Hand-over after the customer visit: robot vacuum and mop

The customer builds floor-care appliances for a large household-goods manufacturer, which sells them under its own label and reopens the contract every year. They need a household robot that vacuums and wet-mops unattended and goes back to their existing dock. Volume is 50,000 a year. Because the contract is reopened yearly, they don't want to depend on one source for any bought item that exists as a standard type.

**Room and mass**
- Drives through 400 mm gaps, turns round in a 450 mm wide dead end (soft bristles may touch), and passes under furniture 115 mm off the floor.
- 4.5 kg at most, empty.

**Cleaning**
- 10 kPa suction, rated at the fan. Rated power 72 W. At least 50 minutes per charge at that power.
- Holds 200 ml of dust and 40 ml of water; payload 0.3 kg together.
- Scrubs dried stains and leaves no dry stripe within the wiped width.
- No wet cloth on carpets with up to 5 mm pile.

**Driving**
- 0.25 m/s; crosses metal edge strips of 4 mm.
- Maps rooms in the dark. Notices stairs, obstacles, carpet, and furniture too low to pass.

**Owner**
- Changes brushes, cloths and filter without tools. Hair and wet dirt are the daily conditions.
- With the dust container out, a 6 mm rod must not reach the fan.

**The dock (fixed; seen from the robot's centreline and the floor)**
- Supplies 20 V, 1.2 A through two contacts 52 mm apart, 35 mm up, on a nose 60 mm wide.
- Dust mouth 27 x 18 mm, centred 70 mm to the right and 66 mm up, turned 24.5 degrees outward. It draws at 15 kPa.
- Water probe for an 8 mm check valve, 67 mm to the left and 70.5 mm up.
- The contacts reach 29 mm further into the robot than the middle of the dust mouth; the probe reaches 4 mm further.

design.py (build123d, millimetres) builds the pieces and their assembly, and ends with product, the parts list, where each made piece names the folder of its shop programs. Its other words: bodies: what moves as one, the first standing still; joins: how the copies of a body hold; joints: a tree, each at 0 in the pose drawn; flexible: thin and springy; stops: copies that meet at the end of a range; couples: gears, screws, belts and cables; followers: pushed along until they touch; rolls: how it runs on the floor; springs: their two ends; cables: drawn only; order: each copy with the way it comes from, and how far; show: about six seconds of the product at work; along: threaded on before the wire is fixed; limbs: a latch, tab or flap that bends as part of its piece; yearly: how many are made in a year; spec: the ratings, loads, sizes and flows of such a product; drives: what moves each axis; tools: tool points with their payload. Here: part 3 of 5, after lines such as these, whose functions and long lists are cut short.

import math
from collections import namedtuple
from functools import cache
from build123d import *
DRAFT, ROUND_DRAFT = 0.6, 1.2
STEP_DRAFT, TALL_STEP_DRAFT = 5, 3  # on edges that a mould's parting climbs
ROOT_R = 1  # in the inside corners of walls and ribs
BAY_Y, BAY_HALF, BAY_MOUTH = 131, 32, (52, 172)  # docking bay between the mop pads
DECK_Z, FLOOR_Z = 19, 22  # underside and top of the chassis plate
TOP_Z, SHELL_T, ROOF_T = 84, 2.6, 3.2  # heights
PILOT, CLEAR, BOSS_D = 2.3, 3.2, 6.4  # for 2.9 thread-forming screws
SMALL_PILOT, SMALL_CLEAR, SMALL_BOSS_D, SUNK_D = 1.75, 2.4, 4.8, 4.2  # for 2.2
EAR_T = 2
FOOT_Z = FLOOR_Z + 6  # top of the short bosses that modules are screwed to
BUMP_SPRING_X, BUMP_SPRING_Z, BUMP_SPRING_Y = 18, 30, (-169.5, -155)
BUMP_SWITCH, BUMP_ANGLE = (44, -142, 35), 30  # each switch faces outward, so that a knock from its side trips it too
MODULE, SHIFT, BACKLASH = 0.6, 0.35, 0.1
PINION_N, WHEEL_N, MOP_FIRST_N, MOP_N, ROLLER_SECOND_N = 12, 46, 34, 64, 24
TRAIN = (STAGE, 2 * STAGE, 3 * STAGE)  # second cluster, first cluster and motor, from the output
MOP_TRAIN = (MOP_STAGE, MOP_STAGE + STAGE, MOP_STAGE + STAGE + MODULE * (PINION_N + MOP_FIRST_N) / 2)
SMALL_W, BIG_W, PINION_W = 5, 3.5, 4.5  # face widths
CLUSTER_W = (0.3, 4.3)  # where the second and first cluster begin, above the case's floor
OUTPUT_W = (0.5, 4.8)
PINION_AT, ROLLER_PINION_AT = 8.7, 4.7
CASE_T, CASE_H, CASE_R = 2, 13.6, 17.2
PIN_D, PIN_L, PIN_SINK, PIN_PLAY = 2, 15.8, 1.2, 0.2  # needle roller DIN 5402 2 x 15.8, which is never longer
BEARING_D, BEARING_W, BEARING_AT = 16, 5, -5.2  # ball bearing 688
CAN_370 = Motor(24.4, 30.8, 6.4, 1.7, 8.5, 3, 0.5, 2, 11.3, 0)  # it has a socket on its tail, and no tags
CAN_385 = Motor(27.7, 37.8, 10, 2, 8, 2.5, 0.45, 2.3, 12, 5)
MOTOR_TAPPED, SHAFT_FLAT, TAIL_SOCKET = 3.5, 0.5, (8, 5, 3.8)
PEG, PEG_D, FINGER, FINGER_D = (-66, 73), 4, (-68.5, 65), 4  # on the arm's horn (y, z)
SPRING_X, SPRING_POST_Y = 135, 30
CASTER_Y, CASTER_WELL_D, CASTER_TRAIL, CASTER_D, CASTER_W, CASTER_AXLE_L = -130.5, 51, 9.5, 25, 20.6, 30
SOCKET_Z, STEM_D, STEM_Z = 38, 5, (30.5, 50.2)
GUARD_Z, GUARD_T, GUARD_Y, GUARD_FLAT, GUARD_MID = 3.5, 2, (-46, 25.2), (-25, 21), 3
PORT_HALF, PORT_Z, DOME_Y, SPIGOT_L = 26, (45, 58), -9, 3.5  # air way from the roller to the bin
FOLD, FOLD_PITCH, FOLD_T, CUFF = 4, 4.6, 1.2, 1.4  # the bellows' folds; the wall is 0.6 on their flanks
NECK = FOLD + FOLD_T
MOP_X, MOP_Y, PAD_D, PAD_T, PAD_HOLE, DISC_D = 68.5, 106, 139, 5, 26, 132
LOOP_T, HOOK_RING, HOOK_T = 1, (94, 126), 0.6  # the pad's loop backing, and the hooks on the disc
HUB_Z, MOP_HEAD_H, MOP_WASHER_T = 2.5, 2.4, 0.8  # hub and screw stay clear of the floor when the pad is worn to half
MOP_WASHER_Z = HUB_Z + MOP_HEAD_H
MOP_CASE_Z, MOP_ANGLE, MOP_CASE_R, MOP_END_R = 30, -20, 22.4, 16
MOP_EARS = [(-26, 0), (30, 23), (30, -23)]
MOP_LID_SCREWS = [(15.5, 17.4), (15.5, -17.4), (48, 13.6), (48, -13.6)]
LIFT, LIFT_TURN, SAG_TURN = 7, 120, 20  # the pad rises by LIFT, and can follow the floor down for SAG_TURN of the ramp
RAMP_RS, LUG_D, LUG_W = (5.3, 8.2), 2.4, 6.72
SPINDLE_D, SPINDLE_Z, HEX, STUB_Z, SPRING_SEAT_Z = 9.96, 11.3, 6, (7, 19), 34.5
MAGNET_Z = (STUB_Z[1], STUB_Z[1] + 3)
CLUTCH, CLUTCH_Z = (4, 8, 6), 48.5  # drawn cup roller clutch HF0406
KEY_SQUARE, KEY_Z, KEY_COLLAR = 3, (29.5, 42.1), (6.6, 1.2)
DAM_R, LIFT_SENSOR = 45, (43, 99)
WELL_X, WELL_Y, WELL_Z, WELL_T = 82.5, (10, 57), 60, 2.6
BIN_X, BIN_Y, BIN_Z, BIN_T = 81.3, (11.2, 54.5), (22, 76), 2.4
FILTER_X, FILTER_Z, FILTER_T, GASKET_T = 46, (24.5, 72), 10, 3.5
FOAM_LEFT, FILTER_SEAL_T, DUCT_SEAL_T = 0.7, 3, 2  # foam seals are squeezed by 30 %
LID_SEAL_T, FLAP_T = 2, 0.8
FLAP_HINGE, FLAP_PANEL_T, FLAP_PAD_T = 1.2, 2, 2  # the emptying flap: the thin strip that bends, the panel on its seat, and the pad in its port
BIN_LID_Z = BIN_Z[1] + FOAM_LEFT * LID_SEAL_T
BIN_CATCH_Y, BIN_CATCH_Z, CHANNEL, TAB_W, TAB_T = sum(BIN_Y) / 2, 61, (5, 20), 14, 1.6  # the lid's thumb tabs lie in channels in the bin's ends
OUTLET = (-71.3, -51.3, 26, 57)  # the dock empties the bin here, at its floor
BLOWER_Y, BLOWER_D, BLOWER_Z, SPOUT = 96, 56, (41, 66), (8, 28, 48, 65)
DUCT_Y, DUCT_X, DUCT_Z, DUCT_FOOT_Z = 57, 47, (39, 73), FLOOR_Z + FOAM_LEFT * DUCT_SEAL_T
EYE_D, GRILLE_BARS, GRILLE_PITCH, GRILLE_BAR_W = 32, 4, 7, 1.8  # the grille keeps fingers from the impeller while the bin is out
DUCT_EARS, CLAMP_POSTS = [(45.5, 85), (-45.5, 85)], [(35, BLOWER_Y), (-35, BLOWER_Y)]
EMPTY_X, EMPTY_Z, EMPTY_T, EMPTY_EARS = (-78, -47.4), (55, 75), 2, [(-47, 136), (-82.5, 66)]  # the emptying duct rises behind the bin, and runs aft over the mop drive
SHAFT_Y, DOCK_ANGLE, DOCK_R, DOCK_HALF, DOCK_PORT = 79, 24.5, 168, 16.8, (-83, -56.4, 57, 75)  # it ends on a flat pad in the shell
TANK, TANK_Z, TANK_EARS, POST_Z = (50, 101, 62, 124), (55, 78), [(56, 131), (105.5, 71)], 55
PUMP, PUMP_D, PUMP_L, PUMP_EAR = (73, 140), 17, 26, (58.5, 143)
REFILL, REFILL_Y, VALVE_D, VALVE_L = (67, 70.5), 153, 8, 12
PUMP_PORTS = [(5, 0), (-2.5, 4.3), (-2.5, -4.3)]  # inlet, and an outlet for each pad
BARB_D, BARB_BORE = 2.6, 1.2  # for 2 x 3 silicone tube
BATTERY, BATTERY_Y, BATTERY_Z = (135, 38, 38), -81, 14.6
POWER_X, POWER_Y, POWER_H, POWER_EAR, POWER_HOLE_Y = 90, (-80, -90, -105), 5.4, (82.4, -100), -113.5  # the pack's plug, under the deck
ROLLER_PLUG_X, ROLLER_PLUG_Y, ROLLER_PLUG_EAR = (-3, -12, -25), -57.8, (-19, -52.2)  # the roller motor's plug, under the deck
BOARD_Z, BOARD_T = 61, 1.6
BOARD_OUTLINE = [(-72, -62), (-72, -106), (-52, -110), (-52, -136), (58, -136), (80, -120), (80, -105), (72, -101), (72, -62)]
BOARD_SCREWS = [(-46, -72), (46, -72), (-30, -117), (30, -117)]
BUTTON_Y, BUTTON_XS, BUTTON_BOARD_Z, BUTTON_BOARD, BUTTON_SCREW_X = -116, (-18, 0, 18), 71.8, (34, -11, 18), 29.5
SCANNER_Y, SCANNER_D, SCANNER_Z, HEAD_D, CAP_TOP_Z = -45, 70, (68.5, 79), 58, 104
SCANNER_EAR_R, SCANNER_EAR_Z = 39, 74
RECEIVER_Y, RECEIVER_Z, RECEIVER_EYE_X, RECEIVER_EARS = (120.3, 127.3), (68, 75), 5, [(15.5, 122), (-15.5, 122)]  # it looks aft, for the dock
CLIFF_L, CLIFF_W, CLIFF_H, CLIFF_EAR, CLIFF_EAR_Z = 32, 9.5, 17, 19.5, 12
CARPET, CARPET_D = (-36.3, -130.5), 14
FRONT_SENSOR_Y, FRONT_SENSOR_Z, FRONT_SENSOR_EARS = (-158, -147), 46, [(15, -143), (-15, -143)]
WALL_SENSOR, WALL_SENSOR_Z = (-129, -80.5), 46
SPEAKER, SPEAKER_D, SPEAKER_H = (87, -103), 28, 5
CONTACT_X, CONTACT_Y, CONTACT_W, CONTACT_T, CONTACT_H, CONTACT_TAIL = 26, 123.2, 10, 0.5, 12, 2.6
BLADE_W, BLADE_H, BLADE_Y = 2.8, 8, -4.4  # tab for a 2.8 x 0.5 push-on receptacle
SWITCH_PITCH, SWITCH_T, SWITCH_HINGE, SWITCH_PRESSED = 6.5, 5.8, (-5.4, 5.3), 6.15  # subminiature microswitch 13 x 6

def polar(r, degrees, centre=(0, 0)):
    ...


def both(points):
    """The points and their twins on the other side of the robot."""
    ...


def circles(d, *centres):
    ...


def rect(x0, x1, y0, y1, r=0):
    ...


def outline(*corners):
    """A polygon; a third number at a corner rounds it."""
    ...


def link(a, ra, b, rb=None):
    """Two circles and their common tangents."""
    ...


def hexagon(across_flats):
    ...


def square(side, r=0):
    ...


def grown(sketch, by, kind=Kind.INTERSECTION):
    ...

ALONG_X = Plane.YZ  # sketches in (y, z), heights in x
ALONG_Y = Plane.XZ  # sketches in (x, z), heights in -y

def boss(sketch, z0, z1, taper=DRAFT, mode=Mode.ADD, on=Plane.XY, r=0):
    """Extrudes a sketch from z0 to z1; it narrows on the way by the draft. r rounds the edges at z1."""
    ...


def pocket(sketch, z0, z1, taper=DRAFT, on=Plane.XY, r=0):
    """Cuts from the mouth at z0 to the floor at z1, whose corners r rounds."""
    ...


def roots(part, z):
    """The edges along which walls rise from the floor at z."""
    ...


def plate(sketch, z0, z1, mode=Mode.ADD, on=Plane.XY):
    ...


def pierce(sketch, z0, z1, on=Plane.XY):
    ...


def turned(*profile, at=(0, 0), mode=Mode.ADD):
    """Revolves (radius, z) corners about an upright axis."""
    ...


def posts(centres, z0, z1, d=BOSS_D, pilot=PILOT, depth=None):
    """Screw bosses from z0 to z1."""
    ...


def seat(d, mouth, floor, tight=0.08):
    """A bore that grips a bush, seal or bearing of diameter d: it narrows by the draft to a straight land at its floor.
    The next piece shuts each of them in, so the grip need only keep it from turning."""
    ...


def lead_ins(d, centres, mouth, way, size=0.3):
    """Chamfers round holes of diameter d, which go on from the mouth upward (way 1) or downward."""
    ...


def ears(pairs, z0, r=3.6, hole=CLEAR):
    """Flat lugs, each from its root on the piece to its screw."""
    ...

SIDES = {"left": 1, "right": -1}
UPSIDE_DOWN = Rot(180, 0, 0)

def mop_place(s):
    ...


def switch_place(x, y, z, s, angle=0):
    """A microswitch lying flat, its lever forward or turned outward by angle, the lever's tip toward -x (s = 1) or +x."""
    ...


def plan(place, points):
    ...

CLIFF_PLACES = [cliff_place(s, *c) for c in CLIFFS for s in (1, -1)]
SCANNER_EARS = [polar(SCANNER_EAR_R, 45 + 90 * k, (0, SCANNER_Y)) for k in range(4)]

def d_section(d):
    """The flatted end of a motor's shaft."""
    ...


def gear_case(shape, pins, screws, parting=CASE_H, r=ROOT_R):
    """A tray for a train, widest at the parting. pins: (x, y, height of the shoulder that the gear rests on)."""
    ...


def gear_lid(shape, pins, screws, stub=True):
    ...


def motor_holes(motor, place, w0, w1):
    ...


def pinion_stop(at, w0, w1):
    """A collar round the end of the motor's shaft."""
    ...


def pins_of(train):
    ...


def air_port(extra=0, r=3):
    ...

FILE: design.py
# ================================================================ mops
def mop_shape():
    return link((0, 0), MOP_CASE_R, (MOP_TRAIN[2], 0), MOP_END_R)


def make_mop_gear_case():
    with BuildPart() as p:
        gear_case(mop_shape(), pins_of(MOP_TRAIN), MOP_LID_SCREWS, 0)
        boss(circles(22.2), -CASE_T, -10.2, ROUND_DRAFT)
        seat(18, 0, -6.2)  # sintered bush 14 x 18 x 6
        seat(18, -10.2, -7.2, 0.3)  # lip seal 10 x 18 x 3
        pinion_stop((MOP_TRAIN[2], 0), 0, PINION_AT - 0.4)
        pocket(circles(15), -6.2, -7.2, 5)
        z = FOOT_Z - MOP_CASE_Z
        plate(Sketch() + [link((x, y), 3.6, (max(x, 0), 0)) for x, y in MOP_EARS] - grown(mop_shape(), -1), z, z + EAR_T)
        pierce(circles(CLEAR, *MOP_EARS), z, z + EAR_T)
    return p.part


def make_mop_gear_lid():
    with BuildPart() as p:
        gear_lid(mop_shape(), pins_of(MOP_TRAIN), MOP_LID_SCREWS, stub=False)
        motor_holes(CAN_370, Pos(MOP_TRAIN[2], 0), CASE_H, CASE_H + CASE_T)
        roof, step, (_, outside, long) = CASE_H + CASE_T, CLUTCH_Z - MOP_CASE_Z, CLUTCH
        turned((0, CASE_H), (11, CASE_H), (10.9, roof + 1.8, 1), (outside / 2 + 2.2, roof + 1.8), (outside / 2 + 2, step + long), (0, step + long))
        pocket(circles(2 * RAMP_RS[1] + 1.6), CASE_H, roof)  # room for the ramps
        pierce(circles(KEY_COLLAR[0] + 0.4), roof, step)  # spring and key go in here once the lid is on, and the clutch is pressed in over them
        pierce(circles(outside - 0.08), step, step + long)
        lead_ins(outside - 0.08, [(0, 0)], step + long, -1, 0.4)
        boss(circles(2.6, *[polar(MODULE * MOP_N / 2 - 2.2, a) for a in (70, 180, 290)]), CASE_H, OUTPUT_W[1] + 0.2)  # they keep the last gear down
    return p.part


def make_mop_spindle():
    lug, r = MOP_CASE_Z + LUG_W, SPINDLE_D / 2
    top = lug + 1.6
    with BuildPart() as p:
        turned((0, SPINDLE_Z), (r - 0.5, SPINDLE_Z), (r, SPINDLE_Z + 0.8), (r, top), (0, top))
        plate(circles(LUG_D, (0, lug)), -RAMP_RS[1] + 0.1, RAMP_RS[1] - 0.1, on=ALONG_X)
        pocket(hexagon(HEX + 0.24), SPINDLE_Z, STUB_Z[1])
        pierce(circles(5.1), *MAGNET_Z)
        pocket(circles(KEY_COLLAR[0] + 0.4), top, SPRING_SEAT_Z)
        pocket(square(KEY_SQUARE + 0.35), SPRING_SEAT_Z, MAGNET_Z[1])
        lead_ins(KEY_SQUARE + 0.35, [(0, 0)], SPRING_SEAT_Z, -1, 0.8)
    return p.part


def key_profile(stock=0):
    """stock: left on the journal, for grinding."""
    r, (collar, thick), top = CLUTCH[0] / 2, KEY_COLLAR, CLUTCH_Z + CLUTCH[2]
    return [(0, KEY_Z[0]), (r - 0.4, KEY_Z[0]), (r, KEY_Z[0] + 0.7), (r, CLUTCH_Z - thick), (collar / 2, CLUTCH_Z - thick), (collar / 2, CLUTCH_Z), (r + stock, CLUTCH_Z), (r + stock, top - 0.6), (r - 0.3, top), (0, top)]


def make_mop_key():
    """Its journal runs in the one-way clutch, the spindle slides on its square, and the spring bears on its collar."""
    with BuildPart() as p:
        turned(*key_profile())
        pierce(square(CLUTCH[1]) - square(KEY_SQUARE), *KEY_Z)
    return p.part


def make_mop_disc():
    r, hub = DISC_D / 2, PAD_HOLE / 2 - 0.3
    with BuildPart() as p:
        turned((0, HUB_Z), (hub - 0.1, HUB_Z), (hub, PAD_T), (r, PAD_T), (r - 0.1, PAD_T + 4), (r - 1.8, PAD_T + 4), (r - 2, PAD_T + 2), (hub - 2, PAD_T + 2), (hub - 2.1, HUB_Z + 2), (8.4, HUB_Z + 2), (8.3, STUB_Z[0] + 1), (5.6, STUB_Z[0] + 1), (5.5, SPINDLE_Z - 0.3), (0, SPINDLE_Z - 0.3))
        with PolarLocations(0, 8, 22.5):
            boss(rect(hub - 1, r - 1, -0.7, 0.7), PAD_T + 2, PAD_T + 4)
        boss(circles(2 * DAM_R + 2.8) - circles(2 * DAM_R), PAD_T + 2, PAD_T + 4)  # water is flung against this dam, and runs through the holes to the pad
        pierce(circles(4.5, *[polar(DAM_R - 2.6, 45 * k + a) for k in range(8) for a in (-17.5, 17.5)]), PAD_T, PAD_T + 2)
        pocket(circles(13.4), HUB_Z, MOP_WASHER_Z + MOP_WASHER_T)
        pierce(circles(HOOK_RING[1] + 0.6) - circles(HOOK_RING[0] - 0.6), PAD_T, PAD_T + HOOK_T)
        pocket(hexagon(HEX + 0.2), SPINDLE_Z - 0.3, STUB_Z[0])
        pierce(circles(CLEAR), 0, SPINDLE_Z)
        pierce(circles(3.4, *[polar(9.6, 45 + 90 * k) for k in range(4)]), 0, PAD_T + 2)  # drain holes
    return p.part


def make_mop_stub():
    with BuildPart() as p:
        plate(hexagon(HEX), *STUB_Z)
        turned((0, STUB_Z[0]), (4, STUB_Z[0]), (4, STUB_Z[1] - 1.4), (2.6, STUB_Z[1]), (0, STUB_Z[1]), mode=Mode.INTERSECT)  # lead-in
        pierce(circles(3), STUB_Z[0], STUB_Z[0] + 7.5)  # M3
        pierce(circles(2.5), STUB_Z[0], STUB_Z[0] + 10)
    return p.part


def make_mop_pad():
    """Microfibre, sewn to its loop backing; the overlock stitch round both edges is left out."""
    with BuildPart() as p:
        plate(circles(PAD_D) - circles(PAD_HOLE), 0, PAD_T - LOOP_T)
    return p.part


# ================================================================ air way
def flap_outline(extra=0):
    """The emptying flap, which is hinged at its outboard edge."""
    x0, x1, z0, z1 = OUTLET
    return rect(x0 - 4 - extra, x1 + 1.2 + extra, z0 - 1.2 - extra, z1 + 1.2 + extra, 1)


FLAP_STUDS = [(OUTLET[0] - 2.2, z) for z in (OUTLET[2] + 3, sum(OUTLET[2:]) / 2, OUTLET[3] - 3)]
INLET_STUDS = [(GUARD_MID + x, PORT_Z[1] + 4.5) for x in (-20, 0, 20)]


def filter_opening(extra=0):
    return rect(4 - FILTER_X - extra, FILTER_X - 4 + extra, FILTER_Z[0] + 4 - extra, FILTER_Z[1] - 4 + extra, 2 + extra)


BIN_LEAN = (BIN_Z[1] - BIN_Z[0]) * math.tan(math.radians(DRAFT))
FILTER_Y = BIN_Y[1] - BIN_T
FRAME_Y = FILTER_Y - FOAM_LEFT * FILTER_SEAL_T  # clean face of the filter's frame
TAB_X = BIN_X + BIN_LEAN - CHANNEL[0] + 0.15  # inner face of the lid's tabs
TAB_FACE = [(TAB_X, BIN_LID_Z), (TAB_X + 0.2, BIN_CATCH_Z - 3), (TAB_X + 2.8, BIN_CATCH_Z - 8)]  # the end stands off, for a thumb


def bin_mouth(extra=0):
    grow = BIN_LEAN + extra
    channels = [rect(s * (BIN_X + grow - CHANNEL[0]), s * 100, BIN_CATCH_Y - CHANNEL[1] / 2 + extra, BIN_CATCH_Y + CHANNEL[1] / 2 - extra, 1 - extra) for s in (1, -1)]
    return rect(-BIN_X - grow, BIN_X + grow, BIN_Y[0] - grow, BIN_Y[1] + grow, max(3.5 + extra, 0.5)) - channels


def bin_room():
    with BuildPart() as p:
        boss(bin_mouth(-BIN_T), BIN_Z[1], BIN_Z[0] + BIN_T)
        fillet(p.faces().sort_by(Axis.Z)[0].edges().sort_by(Axis.Y)[0], ROOT_R)
    return p.part


def make_bin():
    z0, z1 = BIN_Z
    with BuildPart() as p:
        boss(bin_mouth(), z1, z0)
        add(bin_room(), mode=Mode.SUBTRACT)
        y = FRAME_Y - FILTER_T - 0.05
        for s in (1, -1):  # guides for the filter
            boss(outline(*[(s * a, b) for a, b in ((FILTER_X + 0.2, FILTER_Y + 1), (FILTER_X + 2.2, FILTER_Y + 1), (FILTER_X + 2.2, y - 2), (FILTER_X - 3, y - 2), (FILTER_X - 3, y), (FILTER_X + 0.2, y))]), z0 + BIN_T, z0 + 40)
            plate(outline(*[(s * (TAB_X + x), BIN_CATCH_Z + h) for x, h in ((-0.6, 0), (0.9, 0), (0.9, 0.5), (-0.6, 3.2))]), -BIN_CATCH_Y - 4, -BIN_CATCH_Y + 4, on=ALONG_Y)  # barb for the lid
        pierce(air_port() + circles(2, *INLET_STUDS), -BIN_Y[0] + 1, -BIN_Y[0] - BIN_T - 0.2, ALONG_Y)
        pierce(circles(3.6, *INLET_STUDS), -BIN_Y[0] + 1, -BIN_Y[0] - 0.95, ALONG_Y)  # the inlet flap's studs end below the bellows' seat
        pierce(filter_opening() + rect(*OUTLET, 1) + circles(2, *FLAP_STUDS), -FILTER_Y + 0.1, -BIN_Y[1] - 1, ALONG_Y)
    return p.part


def make_bin_lid():
    z, y = BIN_LID_Z, BIN_CATCH_Y
    frame = FRAME_Y - FILTER_T + BIN_LEAN - 0.05
    with BuildPart() as p:
        plate(bin_mouth() + rect(-BIN_X - BIN_LEAN, BIN_X + BIN_LEAN, y - CHANNEL[1], y + CHANNEL[1] - 5), z, z + BIN_T)
        boss(bin_mouth(-BIN_T - 0.15) - bin_mouth(-BIN_T - 1.5), z, z - 5)
        boss(rect(BIN_T + 1 - TAB_X, TAB_X - BIN_T - 1, 28.2, 29.8), z, z - 9)  # this rib keeps the seal squeezed between the tabs
        for s in (1, -1):
            # thumb tab, finger well that the bin is lifted by, and the wedge that presses the filter on its seal
            plate(outline(*[(s * x, h) for x, h in TAB_FACE], *[(s * (x + TAB_T), h) for x, h in TAB_FACE[::-1]]), -y - TAB_W / 2, -y + TAB_W / 2, on=ALONG_Y)
            pierce(rect(y - 4.3, y + 4.3, BIN_CATCH_Z, BIN_CATCH_Z + 3.4), s * (TAB_X - 0.1), s * BIN_X, ALONG_X)
            boss(rect(s * 8, s * 32, 19, 39, 7), z, z - 10)
            pocket(rect(s * 10, s * 30, 21, 37, 5), z + BIN_T, z - 8)
            boss(rect(s * 36, s * 38.4, frame - 5, frame), z, FILTER_Z[1] - 2)
            boss(rect(s * 36.1, s * 38.3, frame - 4.9, frame - 0.1), FILTER_Z[1] - 2, FILTER_Z[1] - 4, 17)
    return p.part


def make_bin_lid_seal():
    with BuildPart() as p:
        plate(bin_mouth() - bin_mouth(-BIN_T), 0, LID_SEAL_T)
    return p.part


def flap(sheet, studs, grip):
    """A silicone sheet that hangs on a row of studs, pulled through a wall of thickness grip. The studs lie along z."""
    with BuildPart() as p:
        plate(sheet, -FLAP_T, 0)
        with Locations(*studs):
            turned((0, 0), (1, 0), (1, grip + 0.1), (1.5, grip + 0.1), (0.7, grip + 1.2), (0, grip + 1.2))
    return p.part

def make_inlet_flap():
    """The blower's draught lifts it; shut, it keeps the dirt in the bin."""
    return flap(rect(GUARD_MID - PORT_HALF - 1.5, GUARD_MID + PORT_HALF + 1.5, PORT_Z[0] - 1.5, PORT_Z[1] + 7, 1.5), INLET_STUDS, 1)


def make_bin_flap():
    """60 Shore A. The blower's suction keeps it shut, the dock's pulls it open. A thick panel spans the port, and a thin strip is its hinge."""
    x0, x1, z0, z1 = OUTLET
    with BuildPart() as p:
        add(flap(flap_outline(), FLAP_STUDS, BIN_T))
        boss(flap_outline() & rect(x0 + FLAP_HINGE, 0, *BIN_Z), -FLAP_T, -FLAP_PANEL_T, STEP_DRAFT)
        boss(rect(x0 + FLAP_HINGE, x1 - 1, z0 + 1, z1 - 1, 1), 0, FLAP_PAD_T, STEP_DRAFT)
    return p.part


def make_filter_frame():
    """It lies along z, the clean side at z = 0."""
    with BuildPart() as p:
        boss(rect(-FILTER_X, FILTER_X, *FILTER_Z, 1.5), 0, FILTER_T)
        pocket(filter_opening(2), FILTER_T, 1.5)
        pierce(filter_opening(), 0, 1.5)
        plate(rect(-10, 10, FILTER_Z[1] - 1, BIN_Z[1] - 0.2, 1), FILTER_T - 2, FILTER_T)  # pull tab
    return p.part


def make_filter_seal():
    with BuildPart() as p:
        plate(filter_opening(3.8) - filter_opening(), 0, FILTER_SEAL_T)
    return p.part


def make_filter_pleats():
    n, half = 24, FILTER_X - 2.15
    wave = [(-half + 2 * half * k / (2 * n), 1.5 if k % 2 else FILTER_T - 1.7) for k in range(2 * n + 1)]
    with BuildPart() as p:
        plate(outline(*wave, *[(x, z + 1.4) for x, z in wave[::-1]]), -FILTER_Z[0], -FILTER_Z[1], on=ALONG_Y)
        pierce(rect(-60, 60, 0, 100) - filter_opening(1.85), 0, FILTER_T)
    return p.part


BELLOWS_L, FLANGE_T, NECK_L = BIN_Y[0] - DOME_Y, 1.5, 4.7
BELLOWS_Y = WELL_Y[0] + FLANGE_T


def bellows_skin(extra, start=0):
    folds = [(NECK_L + k * FOLD_PITCH / 2, out) for k, out in enumerate((FOLD, 0, FOLD, 0, FOLD, CUFF))]
    with BuildPart() as p:
        loft([Pos(0, 0, z) * air_port(extra + out) for z, out in ((start, FOLD), *folds, (BELLOWS_L, CUFF))], ruled=True)
    return p.part


def make_bellows():
    """Soft silicone, 40 Shore A. Its neck is buttoned into the bin well's wall, its flange seals against the bin, its cuff is stretched
    over the roller housing's spigot, and its folds follow the float. It lies along z, from the bin forward."""
    with BuildPart() as p:
        add(bellows_skin(FOLD_T))
        plate(air_port(NECK + 2.3), 0, FLANGE_T)
        plate(air_port(NECK + 0.6), NECK_L - 0.6, NECK_L)
        add(bellows_skin(0, FLANGE_T), mode=Mode.SUBTRACT)
        pierce(air_port(0.6), 0, FLANGE_T)
    return p.part


DUCT_RIM_R = BLOWER_D / 2 + 4


def fan_duct_plan(inset=0):
    x, r = DUCT_X - inset, DUCT_RIM_R - inset
    return outline((-x, DUCT_Y + inset), (x, DUCT_Y + inset), (x, 72 - inset * 0.3), (r + 6, BLOWER_Y + 3 - inset / 2), (r - 4, BLOWER_Y + 11), (4 - r, BLOWER_Y + 11), (-r - 6, BLOWER_Y + 3 - inset / 2), (-x, 72 - inset * 0.3)) + circles(2 * r, (0, BLOWER_Y))


def fan_duct_solid(inset):
    x, (low, high) = DUCT_X - inset, DUCT_Z
    with BuildPart() as p:
        boss(fan_duct_plan(inset), DUCT_FOOT_Z, low - inset)
        boss(rect(-x, x, DUCT_Y + inset, 71.5 - inset) - circles(2 * (DUCT_RIM_R - 1.5 + inset), (0, BLOWER_Y)), DUCT_FOOT_Z, high - inset, r=ROOT_R if inset else 0)
        if inset:
            fillet([edge for edge in p.edges().filter_by_position(Axis.Z, low - inset - 0.01, low - inset + 0.01) if edge.length > 20 and edge.center().Y > 75], ROOT_R)
        else:
            fillet(roots(p.part, low), 0.6)  # the blower's boot leaves room for no more
    return p.part


def make_duct_seal():
    """A foam mat between the fan duct and the deck."""
    with BuildPart() as p:
        plate(fan_duct_plan(), 0, DUCT_SEAL_T)
    return p.part


def grille_slots():
    """The blower's eye, less a row of bars and one across them."""
    with BuildSketch() as s:
        with Locations((0, BLOWER_Y)):
            Circle(EYE_D / 2)
            Rectangle(EYE_D, GRILLE_BAR_W, mode=Mode.SUBTRACT)
            with GridLocations(GRILLE_PITCH, 0, GRILLE_BARS, 1):
                Rectangle(GRILLE_BAR_W, EYE_D, mode=Mode.SUBTRACT)
    return s.sketch


def make_fan_duct():
    low = DUCT_Z[0]
    with BuildPart() as p:
        add(fan_duct_solid(0))
        add(fan_duct_solid(2), mode=Mode.SUBTRACT)
        boss((circles(BLOWER_D + 7.4, (0, BLOWER_Y)) - circles(BLOWER_D + 4.2, (0, BLOWER_Y))) & rect(-40, 40, 74, 140), low, low + 4)
        pierce(grille_slots(), low - 2, low)
        pierce(filter_opening(), -DUCT_Y + 1, -DUCT_Y - 2.7, ALONG_Y)
        posts(CLAMP_POSTS, low, BLOWER_Z[1], 5.8, depth=26)
        boss(circles(BOSS_D + 5.4, *DUCT_EARS), DUCT_FOOT_Z, FOOT_Z + EAR_T)  # feet that stand over the chassis' bosses
        pocket(circles(BOSS_D + 0.6, *DUCT_EARS), DUCT_FOOT_Z, FOOT_Z)
        add(fan_duct_solid(2), mode=Mode.SUBTRACT)
        pierce(circles(CLEAR, *DUCT_EARS), FOOT_Z, FOOT_Z + EAR_T)
    return p.part


def make_filter_gasket():
    with BuildPart() as p:
        plate(filter_opening(4) - filter_opening(), 0, GASKET_T)
    return p.part


def make_blower_boot():
    """Its wall is stretched round the blower, which sits on a narrow bead: 50 N squeeze that by 11 %."""
    r, z = BLOWER_D / 2, BLOWER_Z[0]
    with BuildPart() as p:
        turned((15.5, DUCT_Z[0]), (r + 2, DUCT_Z[0]), (r + 1.9, SPOUT[2] - 0.5), (r - 0.6, SPOUT[2] - 0.5), (r - 0.6, z - 1), (21.5, z - 1), (21.4, z + 0.25), (20.6, z + 0.25), (20.5, z - 1), (15.5, z - 1))
    return p.part


def make_blower_clamp():
    z, reach = BLOWER_Z[1], CLAMP_POSTS[0][0] + 3.5
    with BuildPart() as p:
        plate(circles(BLOWER_D - 1, (0, BLOWER_Y)) + rect(-reach, reach, BLOWER_Y - 4.8, BLOWER_Y + 4.8, 1) + rect(-18.5, 18.5, BLOWER_Y, RECEIVER_Y[1] - 2.3, 2), z, z + EAR_T)
        cheeks = [rect(1 - reach, reach - 1, BLOWER_Y + s * 3.3, BLOWER_Y + s * 4.8) for s in (1, -1)]  # they stiffen the two ears
        boss(circles(BLOWER_D - 9, (0, BLOWER_Y)) + cheeks, z + EAR_T, z + 5)
        pocket(circles(BLOWER_D - 12.5, (0, BLOWER_Y)), z, z + 5)
        pierce(circles(CLEAR, *CLAMP_POSTS), z, z + EAR_T)
        posts(RECEIVER_EARS, z + EAR_T, RECEIVER_Z[1] - EAR_T, SMALL_BOSS_D, SMALL_PILOT, 5.5)
    return p.part


def make_exhaust_sleeve():
    """Rubber; from the blower's spout to the vents. It lies along z, from the vents forward."""
    x0, x1, z0, z1 = SPOUT
    with BuildPart() as p:
        plate(rect(x0 - 1.4, x1 + 1.4, z0 - 1.4, z1 + 1.4, 3.4) - rect(x0, x1, z0, z1, 2), 0, 3)
    return p.part


def emptying_plan(inset=0, beyond=0):
    """From the bin's rear wall to the pad in the shell."""
    (x0, x1), front = EMPTY_X, DUCT_Y + 0.35 + inset
    end = plan(Rot(0, 0, DOCK_ANGLE), [(s * (DOCK_HALF - inset * 1.1) + beyond * 0.35, DOCK_R - FOAM_LEFT * GASKET_T + beyond) for s in (1, -1)])
    return outline((x0 + inset, front), (x1 - inset, front), (x1 - inset, SHAFT_Y), *end, (x0 + inset, SHAFT_Y))


def emptying_room():
    (x0, x1), (z0, z1), t = EMPTY_X, EMPTY_Z, EMPTY_T
    with BuildPart() as p:
        plate(outline((DUCT_Y, FLOOR_Z + t), (SHAFT_Y - t - 0.5, FLOOR_Z + t, 10), (SHAFT_Y - t, z1), (DUCT_Y, z1)), x0, x1, on=ALONG_X)
        boss(emptying_plan(t), z1, FLOOR_Z, mode=Mode.INTERSECT)
        boss(emptying_plan(t, 2), z1, z0 + t)
    return p.part


def make_emptying_duct():
    """A trough of 26 x 18 inside; the emptying flap swings into its shaft. Its front leans as the bin's wall does."""
    (x0, x1), (z0, z1) = EMPTY_X, EMPTY_Z
    with BuildPart() as p:
        plate(outline((DUCT_Y, FLOOR_Z), (SHAFT_Y - 0.35, FLOOR_Z, 12), (SHAFT_Y, z0), (DUCT_Y + 0.35, z0)), x0, x1, on=ALONG_X)
        boss(rect(x0, x1, DUCT_Y - 2, SHAFT_Y + 2), z0, FLOOR_Z, mode=Mode.INTERSECT)
        boss(emptying_plan(), z0, z1)
        ears([(((x0 + x1) / 2, y), (x, y)) for x, y in EMPTY_EARS], POST_Z)
        add(emptying_room(), mode=Mode.SUBTRACT)
        pierce(flap_outline(0.3), -DUCT_Y + 1, -DUCT_Y - EMPTY_T - 1.5, ALONG_Y)
    return p.part


def make_emptying_duct_lid():
    z = EMPTY_Z[1]
    with BuildPart() as p:
        plate(grown(emptying_plan(), -0.2), z, z + EMPTY_T)
        plate(emptying_plan(EMPTY_T + 0.15, -3) - emptying_plan(EMPTY_T + 1.35), z, z - 1.2)  # locating lip
    return p.part


def make_dock_gasket():
    z0, z1 = DOCK_PORT[2:]
    with BuildPart() as p:
        plate(rect(-DOCK_HALF - 0.4, DOCK_HALF + 0.4, z0 - 2.6, z1 + 2.6, 1) - rect(2.2 - DOCK_HALF, DOCK_HALF - 2.2, z0, z1, 1), 0, GASKET_T)
    return p.part


def make_emptying_gasket():
    with BuildPart() as p:
        plate(flap_outline(2.7) - flap_outline(0.3), 0, GASKET_T)
    return p.part


# ================================================================ water
TANK_NIPPLES = [(PUMP[0] + PUMP_PORTS[0][0], z) for z in (TANK_Z[1] - 4.5, TANK_Z[0] + 4)]  # vent and overflow; outlet


def make_water_tank():
    z0, z1 = TANK_Z
    with BuildPart() as p:
        boss(rect(*TANK, 6), z0, z1)
        ears([((min(x, TANK[1] - 6), min(y, TANK[3] - 6)), (x, y)) for x, y in TANK_EARS], z0)
        pocket(grown(rect(*TANK, 6), -1.8), z1, z0 + 2)
        plate(circles(BARB_D + 0.4, *TANK_NIPPLES), -TANK[3] + 1, -TANK[3] - 5, on=ALONG_Y)
        pierce(circles(BARB_BORE, *TANK_NIPPLES), -TANK[3] + 2.2, -TANK[3] - 5, ALONG_Y)
        boss(circles(VALVE_D + 4, REFILL), -TANK[3] + 1, -REFILL_Y, ROUND_DRAFT, on=ALONG_Y)  # snout for the refill valve
        pocket(circles(VALVE_D + 0.5, REFILL), -REFILL_Y, VALVE_L - REFILL_Y, ROUND_DRAFT, ALONG_Y)
        pocket(circles(VALVE_D - 1.4, REFILL), VALVE_L - REFILL_Y, -TANK[3] + 2.2, ROUND_DRAFT, ALONG_Y)
    return p.part


def make_tank_lid():
    z = TANK_Z[1]
    with BuildPart() as p:
        plate(rect(*TANK, 6), z, z + 1.5)
        plate(grown(rect(*TANK, 6), -1.85) - grown(rect(*TANK, 6), -3.05), z, z - 2)
    return p.part


# ================================================================ boards and contacts
def make_main_board():
    with BuildPart() as p:
        plate(outline(*BOARD_OUTLINE) - circles(CLEAR, *BOARD_SCREWS), 0, BOARD_T)
    return p.part


def make_button_board():
    half, front, rear = BUTTON_BOARD
    with BuildPart() as p:
        plate(rect(-half, half, front, rear) - circles(SMALL_CLEAR, *both([(BUTTON_SCREW_X, 0)])), 0, BOARD_T)
    return p.part


CONTACT_REACH = BAY_Y - SHELL_T - 0.4 - CONTACT_Y  # from the screw to the contact face


def make_charging_contact():
    t, y = CONTACT_T, CONTACT_REACH
    with BuildPart() as p:
        plate(outline((-CONTACT_TAIL, 0), (y, 0, 2 * t), (y, CONTACT_H), (y - t, CONTACT_H), (y - t, t, t), (-CONTACT_TAIL, t)), -CONTACT_W / 2, CONTACT_W / 2, on=ALONG_X)
        plate(outline((0, 0), (0, t), (BLADE_Y + t, t, t), (BLADE_Y + t, BLADE_H), (BLADE_Y, BLADE_H), (BLADE_Y, 0, 2 * t)), -BLADE_W / 2, BLADE_W / 2, on=ALONG_X)
        pierce(circles(SMALL_CLEAR), 0, t)
    return p.part


def make_battery_pad():
    with BuildPart() as p:
        plate(rect(-40, 40, -8, 8, 3), 0, 3.5)
    return p.part


# ================================================================ springs: outside diameter, wire, fitted length
WHEEL_SPRING = (7, 0.7, SPRING_POST_Y - PEG[0] - PEG_D / 2)
BUMPER_SPRING = (6, 0.45, BUMP_SPRING_Y[1] - BUMP_SPRING_Y[0])
MOP_SPRING = (6.4, 0.55, CLUTCH_Z - KEY_COLLAR[1] - SPRING_SEAT_Z)
LATCH_SPRING = (3.4, 0.3, 6)


def spring(d, wire, length):
    with BuildPart() as p:
        plate(circles(d) - circles(d - 2 * wire), 0, length)
    return p.part


def make_wheel_spring():
    return spring(*WHEEL_SPRING)


def make_bumper_spring():
    return spring(*BUMPER_SPRING)


def make_mop_spring():
    return spring(*MOP_SPRING)


def make_latch_spring():
    return spring(*LATCH_SPRING)


# ================================================================ bought parts
def ring(bore, outside, width):
    with BuildPart() as p:
        plate(circles(outside) - circles(bore) if bore else circles(outside), 0, width)
    return p.part


def bearing_ring(bore, outside, edge):
    """A ring of the 688 bearing; edge: the diameter whose two edges are broken."""
    with BuildPart() as p:
        add(ring(bore, outside, BEARING_W))
        chamfer([e for e in p.edges().filter_by(GeomType.CIRCLE) if math.isclose(2 * e.radius, edge)], 0.3)
    return p.part


def dowel(d, length):
    with BuildPart() as p:
        turned((0, 0), (0.4 * d, 0), (d / 2, 0.1 * d), (d / 2, length - 0.1 * d), (0.4 * d, length), (0, length))
    return p.part


def cross_recess(d, top):
    pierce(rect(-0.5 * d, 0.5 * d, -0.12 * d, 0.12 * d) + rect(-0.12 * d, 0.12 * d, -0.5 * d, 0.5 * d), top + 1, top - 0.4 * d)


def pan_screw(d, length, head, high, pointed=True):
    tip = [(0.1 * d, -length), (d / 2, 0.8 * d - length)] if pointed else [(0.38 * d, -length), (d / 2, 0.12 * d - length)]
    with BuildPart() as p:
        turned((0, -length), *tip, (d / 2, 0), (head / 2, 0), (head / 2, 0.52 * high), (0.32 * head, high), (0, high))
        cross_recess(d, high)
    return p.part


def sunk_screw(d=2.2, length=6.5):
    with BuildPart() as p:
        turned((0, -length), (0.3 * d, -length), (d / 2, 0.8 - length), (d / 2, (d - SUNK_D) / 2), (SUNK_D / 2, 0), (0, 0))
        cross_recess(d * 0.9, 0)
    return p.part


def motor_can(motor, encoder=False):
    """The front face lies on z = 0, the can below it."""
    r, length = motor.d / 2, motor.length
    with BuildPart() as p:
        turned((0, motor.boss_h), (motor.boss_d / 2, motor.boss_h), (motor.boss_d / 2, 0), (r, 0, 0.8), (r, 3 - length), (r - 0.3, 3 - length), (r - 0.3, -length), (0, -length))
        if encoder:
            plate(circles(motor.d - 2), -length, -length - 1)  # Hall board
            plate(rect(7, 10.5, -3.5, 3.5), -length - 1, -length - 3.2)
        elif motor.tags:
            for s in (1, -1):
                plate(rect(-1, 1, s * (r - 3.5), s * (r - 3)), -length, -length - motor.tags)
        else:
            long, wide, high = TAIL_SOCKET
            plate(rect(-long / 2, long / 2, -wide / 2, wide / 2), -length, -length - high)
        pierce(circles(motor.shaft_d + 0.06), motor.boss_h, -length - 1)
        pierce(circles(motor.screw_d, (0, motor.screw_y), (0, -motor.screw_y)), 0, -MOTOR_TAPPED)
    return p.part


LID_SHOULDER = CASE_H + CASE_T - PINION_AT - PINION_W  # where the flat begins on a motor that stands on its lid


def motor_shaft(motor, shoulder, encoder=False):
    with BuildPart() as p:
        plate(circles(motor.shaft_d), shoulder, -motor.length - (3.2 if encoder else 0))
        plate(d_section(motor.shaft_d), shoulder, motor.shaft_l)
        if encoder:
            plate(circles(12), -motor.length - 1.4, -motor.length - 3.4)  # magnet disc
    return p.part


def make_blower():
    z0, z1 = BLOWER_Z
    x0, x1, s0, s1 = SPOUT
    r, end = BLOWER_D / 2, BAY_Y - SHELL_T - BLOWER_Y - 1
    with BuildPart() as p:
        turned((14, z0), (r, z0, 1), (r, z1, 2), (20, z1), (20, z1 + 3), (0, z1 + 3), (0, z1 - 2), (r - 1.5, z1 - 2), (r - 1.5, z0 + 1.5), (14, z0 + 1.5))
        plate(rect(x0, x1, s0, s1, 2), -8, -end, on=ALONG_Y)
        pierce(circles(2 * r - 3), z0 + 1.5, z1 - 2)
        pierce(rect(x0 + 1.2, x1 - 1.6, s0 + 1.2, s1 - 1.2, 1), -2, -end, ALONG_Y)
        plate(rect(-14, 14, -13, 13, 3), z1 + 3, z1 + 5)  # driver board
        plate(rect(-13, -8, -6, 6), z1 + 5, z1 + 9)  # its socket
        pierce(circles(3.06), z1 - 2, z1 + 3)
    return p.part


def make_blower_impeller():
    z0, z1 = BLOWER_Z
    with BuildPart() as p:
        turned((0, z0 + 8), (4, z0 + 10), (22, z0 + 12), (22, z0 + 13), (13, z0 + 13), (13, z1 - 2.2), (1.5, z1 - 2.2), (1.5, z1 + 2.8), (0, z1 + 2.8))
        with PolarLocations(0, 9):
            plate(outline((9, 0), (9.6, -0.6), (19.4, 9.4), (18.8, 10)), z0 + 2.5, z0 + 12.5)
    return p.part


def make_scanner():
    z0, z1 = SCANNER_Z
    at = [(x, y - SCANNER_Y) for x, y in SCANNER_EARS]
    with BuildPart() as p:
        plate(link((0, 0), SCANNER_D / 2, (44, 0), 12), z0, z1)
        plate(circles(23.4, (44, 0)), z0, z0 - 8)  # belt motor
        ears([((x * 0.8, y * 0.8), (x, y)) for x, y in at], SCANNER_EAR_Z - EAR_T)
        pierce(circles(BOSS_D + 0.4, *at), SCANNER_EAR_Z, z1)
        pierce(circles(BOSS_D + 0.4, *at), z0, SCANNER_EAR_Z - EAR_T)
        plate(rect(38, 50, -18, -12), z0 + 3, z0 + 8)  # socket
        pierce(circles(30.1), z1 - 8, z1)
    return p.part


def make_scanner_head():
    z, top = SCANNER_Z[1], CAP_TOP_Z - 4
    with BuildPart() as p:
        turned((0, z - 7.9), (15, z - 7.9), (15, z + 0.4), (HEAD_D / 2, z + 0.4), (HEAD_D / 2, top, 2), (0, top))
        pierce(circles(7, (-10, TOP_Z + 9)) + circles(5, (10, TOP_Z + 9)), 24, 30, ALONG_Y)  # receiver and laser
    return p.part


def make_cliff_sensor():
    with BuildPart() as p:
        plate(rect(-CLIFF_L / 2, CLIFF_L / 2, -CLIFF_W / 2, CLIFF_W / 2, 2.5), 0, CLIFF_H - 3)
        plate(rect(-4, 4, -2.2, 2.2), CLIFF_H - 3, CLIFF_H)  # socket
        ears([((CLIFF_L / 2 - 3, 0), (CLIFF_EAR, 0))], CLIFF_EAR_Z, 2.6, SMALL_CLEAR)
        for s in (1, -1):
            pierce(rect(s * 0.7, s * (CLIFF_L / 2 - 2.5), -3.2, 3.2, 1), 0, 0.8)  # emitter and receiver windows
    return p.part


def make_carpet_sensor():
    with BuildPart() as p:
        turned((0, 12.6), (CARPET_D / 2 - 1.5, 12.6), (CARPET_D / 2 - 1.5, 12), (CARPET_D / 2, 12), (CARPET_D / 2, FLOOR_Z + 2), (3, FLOOR_Z + 2), (3, FLOOR_Z + 5), (0, FLOOR_Z + 5))
    return p.part


def make_front_sensor():
    (y0, y1), z = FRONT_SENSOR_Y, FRONT_SENSOR_Z
    with BuildPart() as p:
        plate(rect(-22, 22, y0, y1, 2), z, z + 14)
        ears([((x, y1 - 2), (x, y)) for x, y in FRONT_SENSOR_EARS], z, 2.8, SMALL_CLEAR)
        plate(rect(-6, 6, y1 - 5, y1 - 1), z + 14, z + 17)  # socket
        pierce(circles(7, (0, z + 7)) + circles(5, (-14, z + 7), (14, z + 7)), -y0, -y0 - 1.5, ALONG_Y)  # camera and dock receivers
    return p.part


def make_dock_receiver():
    (y0, y1), (z0, z1) = RECEIVER_Y, RECEIVER_Z
    with BuildPart() as p:
        plate(rect(-12, 12, y0, y1, 1), z0, z1)
        ears([((x * 0.7, y + 1), (x, y)) for x, y in RECEIVER_EARS], z1 - EAR_T, 2.6, SMALL_CLEAR)
        plate(rect(-5, 5, y0, y0 + 4), z1, z1 + 3)  # socket
        pierce(circles(4, *both([(RECEIVER_EYE_X, (z0 + z1) / 2)])), -y1, -y1 + 1.5, ALONG_Y)
    return p.part


def make_wall_sensor():
    with BuildPart() as p:
        plate(rect(3, 9, -6, 6, 1), 0, 12)
        ears([((5, 0), (0, 0))], 0, 2.8, SMALL_CLEAR)
        plate(rect(3.5, 7.5, -4, 4), 12, 14)  # socket
        pierce(circles(3.5, (-2.8, 7), (2.8, 7)), 8.2, 9, ALONG_X)
    return p.part


def make_lift_sensor():
    with BuildPart() as p:
        turned((0, DECK_Z), (2.5, DECK_Z), (2.5, FLOOR_Z), (3.4, FLOOR_Z), (3.4, FLOOR_Z + 1), (2, FLOOR_Z + 1), (2, FOOT_Z - 2), (0, FOOT_Z - 2))
    return p.part


def make_switch_case():
    with BuildPart() as p:
        plate(rect(-6.4, 6.4, -1.5, 5, 0.4), 0, SWITCH_T)
        plate(rect(-6, 0, -5, -1.5), SWITCH_T / 2 - 2, SWITCH_T / 2 + 2)  # socket
        pierce(circles(2, *both([(SWITCH_PITCH / 2, 0)])), 0, SWITCH_T)
        pierce(circles(1.3, SWITCH_HINGE), 1.2, SWITCH_T - 1.2)
    return p.part


def make_switch_lever():
    with BuildPart() as p:
        plate(circles(1.2, SWITCH_HINGE) + Location((*SWITCH_HINGE, 0), (0, 0, 12.5)) * rect(0, 10.8, -0.15, 0.15), 1.3, SWITCH_T - 1.3)
    return p.part


def make_speaker():
    with BuildPart() as p:
        turned((0, -1.5), (SPEAKER_D / 2 - 2, -0.5), (SPEAKER_D / 2 - 2, 0), (SPEAKER_D / 2, 0), (SPEAKER_D / 2, -2), (8, -3), (8, -SPEAKER_H), (0, -SPEAKER_H))
    return p.part


def make_battery():
    length, wide, high = BATTERY
    with BuildPart() as p:
        Box(length, wide, high, align=(Align.CENTER, Align.CENTER, Align.MIN))
        fillet(p.edges().filter_by(Axis.X), 8)
        fillet(p.faces().filter_by(Axis.X).edges(), 2.5)
    return p.part


def make_battery_socket():
    _, y1, y2 = POWER_Y
    with BuildPart() as p:
        plate(rect(POWER_X - 5, POWER_X + 5, y1, y2, 0.5), DECK_Z - POWER_H, DECK_Z)
        ears([((POWER_X - 4, POWER_EAR[1]), POWER_EAR)], DECK_Z - EAR_T, 2.6, SMALL_CLEAR)
    return p.part


def make_battery_plug():
    y0, y1, _ = POWER_Y
    with BuildPart() as p:
        plate(rect(POWER_X - 4.8, POWER_X + 4.8, y0, y1, 0.5), DECK_Z - POWER_H + 0.3, DECK_Z - 0.3)
        plate(rect(POWER_X + 4.8, POWER_X + 6.6, y0 - 2, y1 + 0.5), DECK_Z - 4, DECK_Z - 1.4)  # latch
    return p.part


def make_roller_socket():
    (_, x1, x2), y = ROLLER_PLUG_X, ROLLER_PLUG_Y
    with BuildPart() as p:
        plate(rect(x1, x2, y - 3, y + 3, 0.5), DECK_Z - POWER_H, DECK_Z)
        ears([((ROLLER_PLUG_EAR[0], y), ROLLER_PLUG_EAR)], DECK_Z - EAR_T, 2.6, SMALL_CLEAR)
    return p.part


def make_roller_plug():
    (x0, x1, _), y = ROLLER_PLUG_X, ROLLER_PLUG_Y
    with BuildPart() as p:
        plate(rect(x0, x1, y - 2.8, y + 2.8, 0.5), DECK_Z - POWER_H + 0.3, DECK_Z - 0.3)
        plate(rect(x0 - 2, x1 + 0.5, y + 2.8, y + 4.6), DECK_Z - 4, DECK_Z - 1.4)  # latch
    return p.part


def make_pump():
    with BuildPart() as p:
        turned((0, 0), (PUMP_D / 2, 0, 0.6), (PUMP_D / 2, PUMP_L - 4, 1), (0, PUMP_L - 4))
        plate(circles(BARB_D, *PUMP_PORTS) - circles(BARB_BORE, *PUMP_PORTS), PUMP_L - 4, PUMP_L)
        plate(rect(PUMP_D / 2 - 1, PUMP_D / 2 + 3, -2.5, 2.5), 10, 15)  # socket
        ears([((0, 0), (PUMP_EAR[0] - PUMP[0], PUMP_EAR[1] - PUMP[1]))], FOOT_Z - FLOOR_Z)
    return p.part


def make_refill_valve():
    with BuildPart() as p:
        turned((2.6, 0), (VALVE_D / 2, 0), (VALVE_D / 2, VALVE_L), (1, VALVE_L), (1, 5), (1.5, 5), (1.5, 1.5))
    return p.part


# ================================================================ where each copy lies, what it moves with, and how it goes in
PLACES, BODIES = {}, {"frame": []}
JOINS, JOINTS, COUPLES, STOPS, SPRINGS, FOLLOWERS, DRIVES, ORDER = ([] for _ in range(8))
UP, DOWN, AHEAD, BACK = (0, 0, 1), (0, 0, -1), (0, -1, 0), (0, 1, 0)
HERE = Location()
SCREW, SMALL_SCREW, SUNK_SCREW = "Screw 2.9x8", "Screw 2.2x6.5", "Countersunk screw"


def lay(piece, *places, body="frame"):
    """Places copies of a piece, and gives their names."""
    known = PLACES.setdefault(piece, [])
    names = [f"{piece}-{len(known) + k + 1}" for k in range(len(places))]
    known.extend(places)
    BODIES.setdefault(body, []).extend(names)
    return names


def put(names, way=None, travel=30, **more):
    return {"put": names, **({"from": list(way), "travel": travel} if way else {}), **more}


def from_above(centres, z, place=HERE):
    return [place * Pos(x, y, z) for x, y in centres]


def from_below(centres, z, place=HERE):
    return [place * Pos(x, y, z) * UPSIDE_DOWN for x, y in centres]


def point(place, x=0, y=0, z=0):
    return [round(v, 3) for v in (place * Pos(x, y, z)).position]


def way_of(place, x=0, y=0, z=1):
    return [round(v, 5) for v in (place * Pos(x, y, z)).position - place.position]


def join(names, other, how):
    JOINS.extend([name, other[0], how] for name in names)


def hinge(name, on, at, axis, **more):
    JOINTS.append({"name": name, "type": "hinge", "on": on, "moves": name, "at": list(at), "axis": list(axis), **more})


def slide(name, on, at, axis, travel, **more):
    JOINTS.append({"name": name, "type": "slide", "on": on, "moves": name, "at": list(at), "axis": list(axis), "range": [0, travel], **more})


def gear_train(name, on, place, case, output, teeth_out, clusters, motor, motor_at, on_lid, rating):
    """Pins, cluster gears, motor and pinion of one drive. clusters: (piece, distance from the output, teeth of its wheel, of its pinion).
    Gives the steps that mount the motor on its plate, the one that sets the pins, and those that fill the case."""
    out, into = way_of(place), way_of(place, z=-1)
    hinge(name, on, point(place), out)
    pins = lay("Gear pin", *[place * Pos(x, 0, -PIN_SINK) for _, x, _, _ in clusters], body=on)
    join(pins, case, "press")
    filling, last = [], (name, output[0], teeth_out)
    for k, ((piece, x, big, small), w) in enumerate(zip(clusters, CLUSTER_W)):
        body = f"{name} gear {len(clusters) - k}"
        gear = lay(piece, place * Pos(x, 0, w), body=body)
        hinge(body, on, point(place, x), out)
        COUPLES.append({"follows": body, "drive": last[0], "ratio": -last[2] / small, "between": [gear[0], last[1]]})
        filling.append(put(gear, out, 20))
        last = (body, gear[0], big)
    face, rotor = motor_at, f"{name} rotor"
    x = face.position.X
    can = lay(motor, place * face, body=on)
    shaft = lay(f"{motor} shaft", place * face, body=rotor)
    size, pinion_piece, screw_piece, w = (CAN_385, "Roller pinion", "Roller motor screw", ROLLER_PINION_AT) if name == "roller" else (CAN_370, "Pinion", "Motor screw", PINION_AT)
    first = lay(pinion_piece, place * Pos(x, 0, w), body=rotor)
    screws = lay(screw_piece, *from_above([(0, size.screw_y), (0, -size.screw_y)], CASE_T, place * face), body=on)
    join(first, shaft, "press")
    hinge(rotor, on, point(place, x), out)
    COUPLES.append({"follows": rotor, "drive": last[0], "ratio": -last[2] / PINION_N, "between": [first[0], last[1]]})
    DRIVES.append({"joint": name, "by": can + shaft, **rating})
    behind, front = (out, into) if on_lid else (into, out)
    return [put(can + shaft, behind, 20), put(screws, front, 20), put(first, front, 20)], put(pins, out, 20), filling


def bearing(place, on, turns, case):
    outer = lay("Bearing outer ring", place * Pos(0, 0, BEARING_AT), body=on)
    join(outer, case, "press")
    return put(outer + lay("Bearing inner ring", place * Pos(0, 0, BEARING_AT), body=turns), way_of(place), 25)


def microswitch(name, on, place, presser, way=UP):
    case, lever = lay("Microswitch", place, body=on), lay("Microswitch lever", place, body=name)
    hinge(name, on, point(place, *SWITCH_HINGE, SWITCH_T / 2), way_of(place, z=-1), range=[0, 10.5])
    FOLLOWERS.append({"joint": name, "between": lever + presser, "toward": -1})
    return put(case + lever, way, 20 if way == UP else 65)


STANDARD_TRAIN = [("Cluster gear", x, WHEEL_N, PINION_N) for x in TRAIN[:2]]
chassis, bumper = lay("Chassis", HERE), lay("Bumper", HERE, body="bumper")
ORDER.append(put(chassis))

# caster
CASTER_PLACE = Pos(0, CASTER_Y, 0)
CASTER_AXLE = Location((0, CASTER_Y - CASTER_TRAIL, CASTER_D / 2), (0, 90, 0))
fork, stem = lay("Caster fork", CASTER_PLACE, body="caster swivel"), lay("Caster stem", CASTER_PLACE, body="caster swivel")
caster_wheel, caster_axle = lay("Caster shell", CASTER_AXLE, CASTER_AXLE * UPSIDE_DOWN, body="caster wheel"), lay("Caster axle", CASTER_AXLE * Pos(0, 0, -CASTER_AXLE_L / 2), body="caster swivel")
hinge("caster swivel", "frame", point(CASTER_PLACE, z=SOCKET_Z), UP)
hinge("caster wheel", "caster swivel", point(CASTER_AXLE), (1, 0, 0))
join(stem, fork, "press")  # knurled
join(caster_axle, fork, "snap")
join(caster_wheel[1:], caster_wheel, "weld")  # ultrasonic, lined up on a mandrel; the bead that melts is left out
ORDER += [put(fork, DOWN, 40), put(stem, UP), {"group": "caster wheel", "steps": [put(caster_wheel[:1]), put(caster_wheel[1:], (-1, 0, 0)), put(caster_axle, (1, 0, 0))]}, put(["@caster wheel"], DOWN)]

# sensors, switches and contacts in the chassis
carpet = lay("Carpet sensor", Pos(*CARPET))
lift_sensors = lay("Lift sensor", *from_above(both([LIFT_SENSOR]), 0))
battery_socket, roller_socket = lay("Battery socket", HERE), lay("Roller socket", HERE)
join(carpet, chassis, "press")
join(lift_sensors, chassis, "glue")
WALL_SENSOR_PLACE = Location((*WALL_SENSOR, WALL_SENSOR_Z), (0, 0, math.degrees(math.atan2(*WALL_SENSOR[::-1]))))
CONTACTS = both([(CONTACT_X, CONTACT_Y)])
BUMP_SWITCHES = {side: switch_place(s * BUMP_SWITCH[0], *BUMP_SWITCH[1:], s, BUMP_ANGLE) for side, s in SIDES.items()}
ORDER += [
    put(carpet, DOWN),
    put(lift_sensors, UP),
    put(lay("Cliff sensor", *CLIFF_PLACES), UP, 60),
    put(lay("Front sensor", HERE) + lay("Wall sensor", WALL_SENSOR_PLACE) + lay("Charging contact", *from_above(CONTACTS, FOOT_Z)), UP),
    put(lay(SMALL_SCREW, *[c * Pos(CLIFF_EAR, 0, CLIFF_EAR_Z + EAR_T) for c in CLIFF_PLACES], *from_above(FRONT_SENSOR_EARS, FRONT_SENSOR_Z + EAR_T), Pos(*WALL_SENSOR, WALL_SENSOR_Z + EAR_T), *from_above(CONTACTS, FOOT_Z + CONTACT_T)), UP, 50),
    put(battery_socket + roller_socket, DOWN),  # their leads go up through the deck, to be plugged into the main board while it lies open
    put(lay(SMALL_SCREW, *from_below([POWER_EAR, ROLLER_PLUG_EAR], DECK_Z - EAR_T)), DOWN),
]


# air way
def upright(y, lean=0):
    """For flat pieces drawn in (x, z): their own z points forward from y."""
    return Location((0, y, BIN_Z[0]), (90 - lean, 0, 0)) * Pos(0, -BIN_Z[0], 0)


fan_duct, filter_gasket = lay("Fan duct", HERE), lay("Filter gasket", upright(DUCT_Y, DRAFT))
BLOWER_PLACE = Pos(0, BLOWER_Y, 0)
blower = lay("Blower", BLOWER_PLACE) + lay("Blower impeller", BLOWER_PLACE, body="blower")
sleeve = lay("Exhaust sleeve", upright(BAY_Y - SHELL_T + 0.1))
hinge("blower", "frame", point(BLOWER_PLACE, z=BLOWER_Z[1]), UP)
DRIVES.append({"joint": "blower", "by": blower, "rated": 0.012, "peak": 0.02, "speed": 180000})
duct_seal = lay("Duct seal", Pos(0, 0, FLOOR_Z))
join(duct_seal, chassis, "glue")
join(filter_gasket, fan_duct, "glue")
join(sleeve, blower, "glue")
ORDER += [
    put(duct_seal, UP, 50),
    {"group": "fan duct", "steps": [put(fan_duct), put(filter_gasket, AHEAD)]},
    put(["@fan duct"], UP, 60),
    put(lay(SCREW, *from_above(DUCT_EARS, FOOT_Z + EAR_T)), UP, 50),
    put(lay("Blower boot", BLOWER_PLACE), UP, 40),
    put(blower, UP, 40),
    put(sleeve, BACK),
    put(lay("Blower clamp", HERE), UP),
    put(lay(SCREW, *from_above(CLAMP_POSTS, BLOWER_Z[1] + EAR_T)), UP),
    put(lay("Dock receiver", HERE), UP),
    put(lay(SMALL_SCREW, *from_above(RECEIVER_EARS, RECEIVER_Z[1])), UP),
]

# mop drives: 370 motor, 58:1. Run forward, the gear drives the spindle's lugs. Run backward, the one-way clutch holds key and spindle,
# which climbs the gear's ramps (45 mN m) until the lift sensor sees the disc; the clutch then keeps it up
MOPS = []

for side, s in SIDES.items():
    name, lift, place, axis = f"{side} mop", f"{side} mop lift", mop_place(s), Location((s * MOP_X, MOP_Y, 0), mop_place(s).orientation)
    case, lid = lay("Mop gear case", place), lay("Mop gear lid", place)
    gear, spindle = lay(f"{side.title()} mop gear", place, body=name), lay("Mop spindle", axis, body=lift)
    clusters = [("Cluster gear", MOP_TRAIN[0], WHEEL_N, PINION_N), ("Mop cluster gear", MOP_TRAIN[1], MOP_FIRST_N, PINION_N)]
    mount, pins, filling = gear_train(name, "frame", place, case, gear, MOP_N, clusters, "Mop motor", Pos(MOP_TRAIN[2], 0, CASE_H + CASE_T) * UPSIDE_DOWN, True, {"rated": 0.19, "peak": 0.32, "speed": 960})
    JOINTS.append({"name": lift, "type": "screw", "on": name, "moves": lift, "at": point(place), "axis": [0, 0, s], "pitch": s * LIFT * 360 / LIFT_TURN, "range": [-SAG_TURN, LIFT_TURN], "lifted": True, "holds_by": "load"})  # down, the floor holds it against its spring; up, the clutch does
    key, clutch = lay("Mop key", axis, body=f"{name} key"), lay("Mop clutch", axis * Pos(0, 0, CLUTCH_Z))
    JOINTS.append({"name": f"{name} key", "type": "slide", "on": lift, "moves": f"{name} key", "at": point(axis, z=SPRING_SEAT_Z - 2), "axis": list(UP), "range": [-LIFT, LIFT * SAG_TURN / LIFT_TURN]})
    FOLLOWERS.append({"joint": f"{name} key", "between": key + clutch, "toward": 1})
    bush, seal = lay("Mop bush", place * Pos(0, 0, -6.2)), lay("Mop seal", place * Pos(0, 0, -10.2))
    magnet, coil = lay("Mop magnet", axis * Pos(0, 0, STUB_Z[1]), body=lift), lay("Mop spring", axis * Pos(0, 0, SPRING_SEAT_Z), body=f"{name} key")
    SPRINGS.append({"copy": coil[0], "from": [lift, point(axis, z=SPRING_SEAT_Z)], "to": [f"{name} key", point(axis, z=SPRING_SEAT_Z + MOP_SPRING[2])]})
    square_on = Pos(s * MOP_X, MOP_Y, 0) * Rot(0, 0, axis.orientation.Z)
    disc, stub, pad = (lay(piece, square_on, body=lift) for piece in ("Mop disc", "Mop stub", "Mop pad"))
    loops, hooks = lay("Pad loops", square_on * Pos(0, 0, PAD_T - LOOP_T), body=lift), lay("Disc hooks", square_on * Pos(0, 0, PAD_T), body=lift)
    washer, screw = lay("Mop washer", axis * Pos(0, 0, MOP_WASHER_Z), body=lift), lay("Mop screw", axis * Pos(0, 0, MOP_WASHER_Z) * UPSIDE_DOWN, body=lift)
    join(bush + seal, case, "press")
    join(magnet, spindle, "glue")
    join(clutch, lid, "press")  # knurled; the left and the right one go in opposite ways up
    join(stub, magnet, "magnet")
    join(pad, loops, "sew")
    join(hooks, disc, "glue")  # the pad peels off the hooks, to be washed
    ORDER += [
        {"group": f"{name} lid", "steps": [put(lid), *mount]},
        {"group": f"{name} spindle", "steps": [put(spindle), put(magnet, DOWN)]},
        {"group": f"{name} drive", "steps": [put(case), put(bush, UP), put(seal, DOWN), pins, put(gear, UP), *filling, put([f"@{name} spindle"], UP, 40), put([f"@{name} lid"], UP),
                                             put(lay(SUNK_SCREW, *from_above(MOP_LID_SCREWS, CASE_H + CASE_T, place)), UP, 40), put(coil, UP), put(key, UP), put(clutch, UP)]},
        put([f"@{name} drive"], UP, 70),
        put(lay(SCREW, *from_above(plan(place, MOP_EARS), FOOT_Z + EAR_T)), UP, 50),
    ]
    MOPS += [
        {"group": f"{name} pad", "steps": [put(pad), put(loops + hooks, UP)]},
        {"group": f"{name} disc", "steps": [put(disc), put(stub, UP), put(washer, DOWN), put(screw, DOWN), put([f"@{name} pad"], DOWN)]},
        put([f"@{name} disc"], DOWN),
    ]

# emptying duct, tank and pump
tank, tank_lid, pump = lay("Water tank", HERE), lay("Tank lid", HERE), lay("Water pump", Pos(*PUMP, FLOOR_Z))
valve = lay("Refill valve", Location((REFILL[0], REFILL_Y, REFILL[1]), (90, 0, 0)))
duct, duct_lid = lay("Emptying duct", HERE), lay("Emptying duct lid", HERE)
dock_gasket = lay("Dock gasket", Rot(0, 0, DOCK_ANGLE) * upright(DOCK_R + (1 - FOAM_LEFT) * GASKET_T + 0.35, -DRAFT))
join(tank_lid + valve, tank, "weld")
join(duct_lid, duct, "weld")
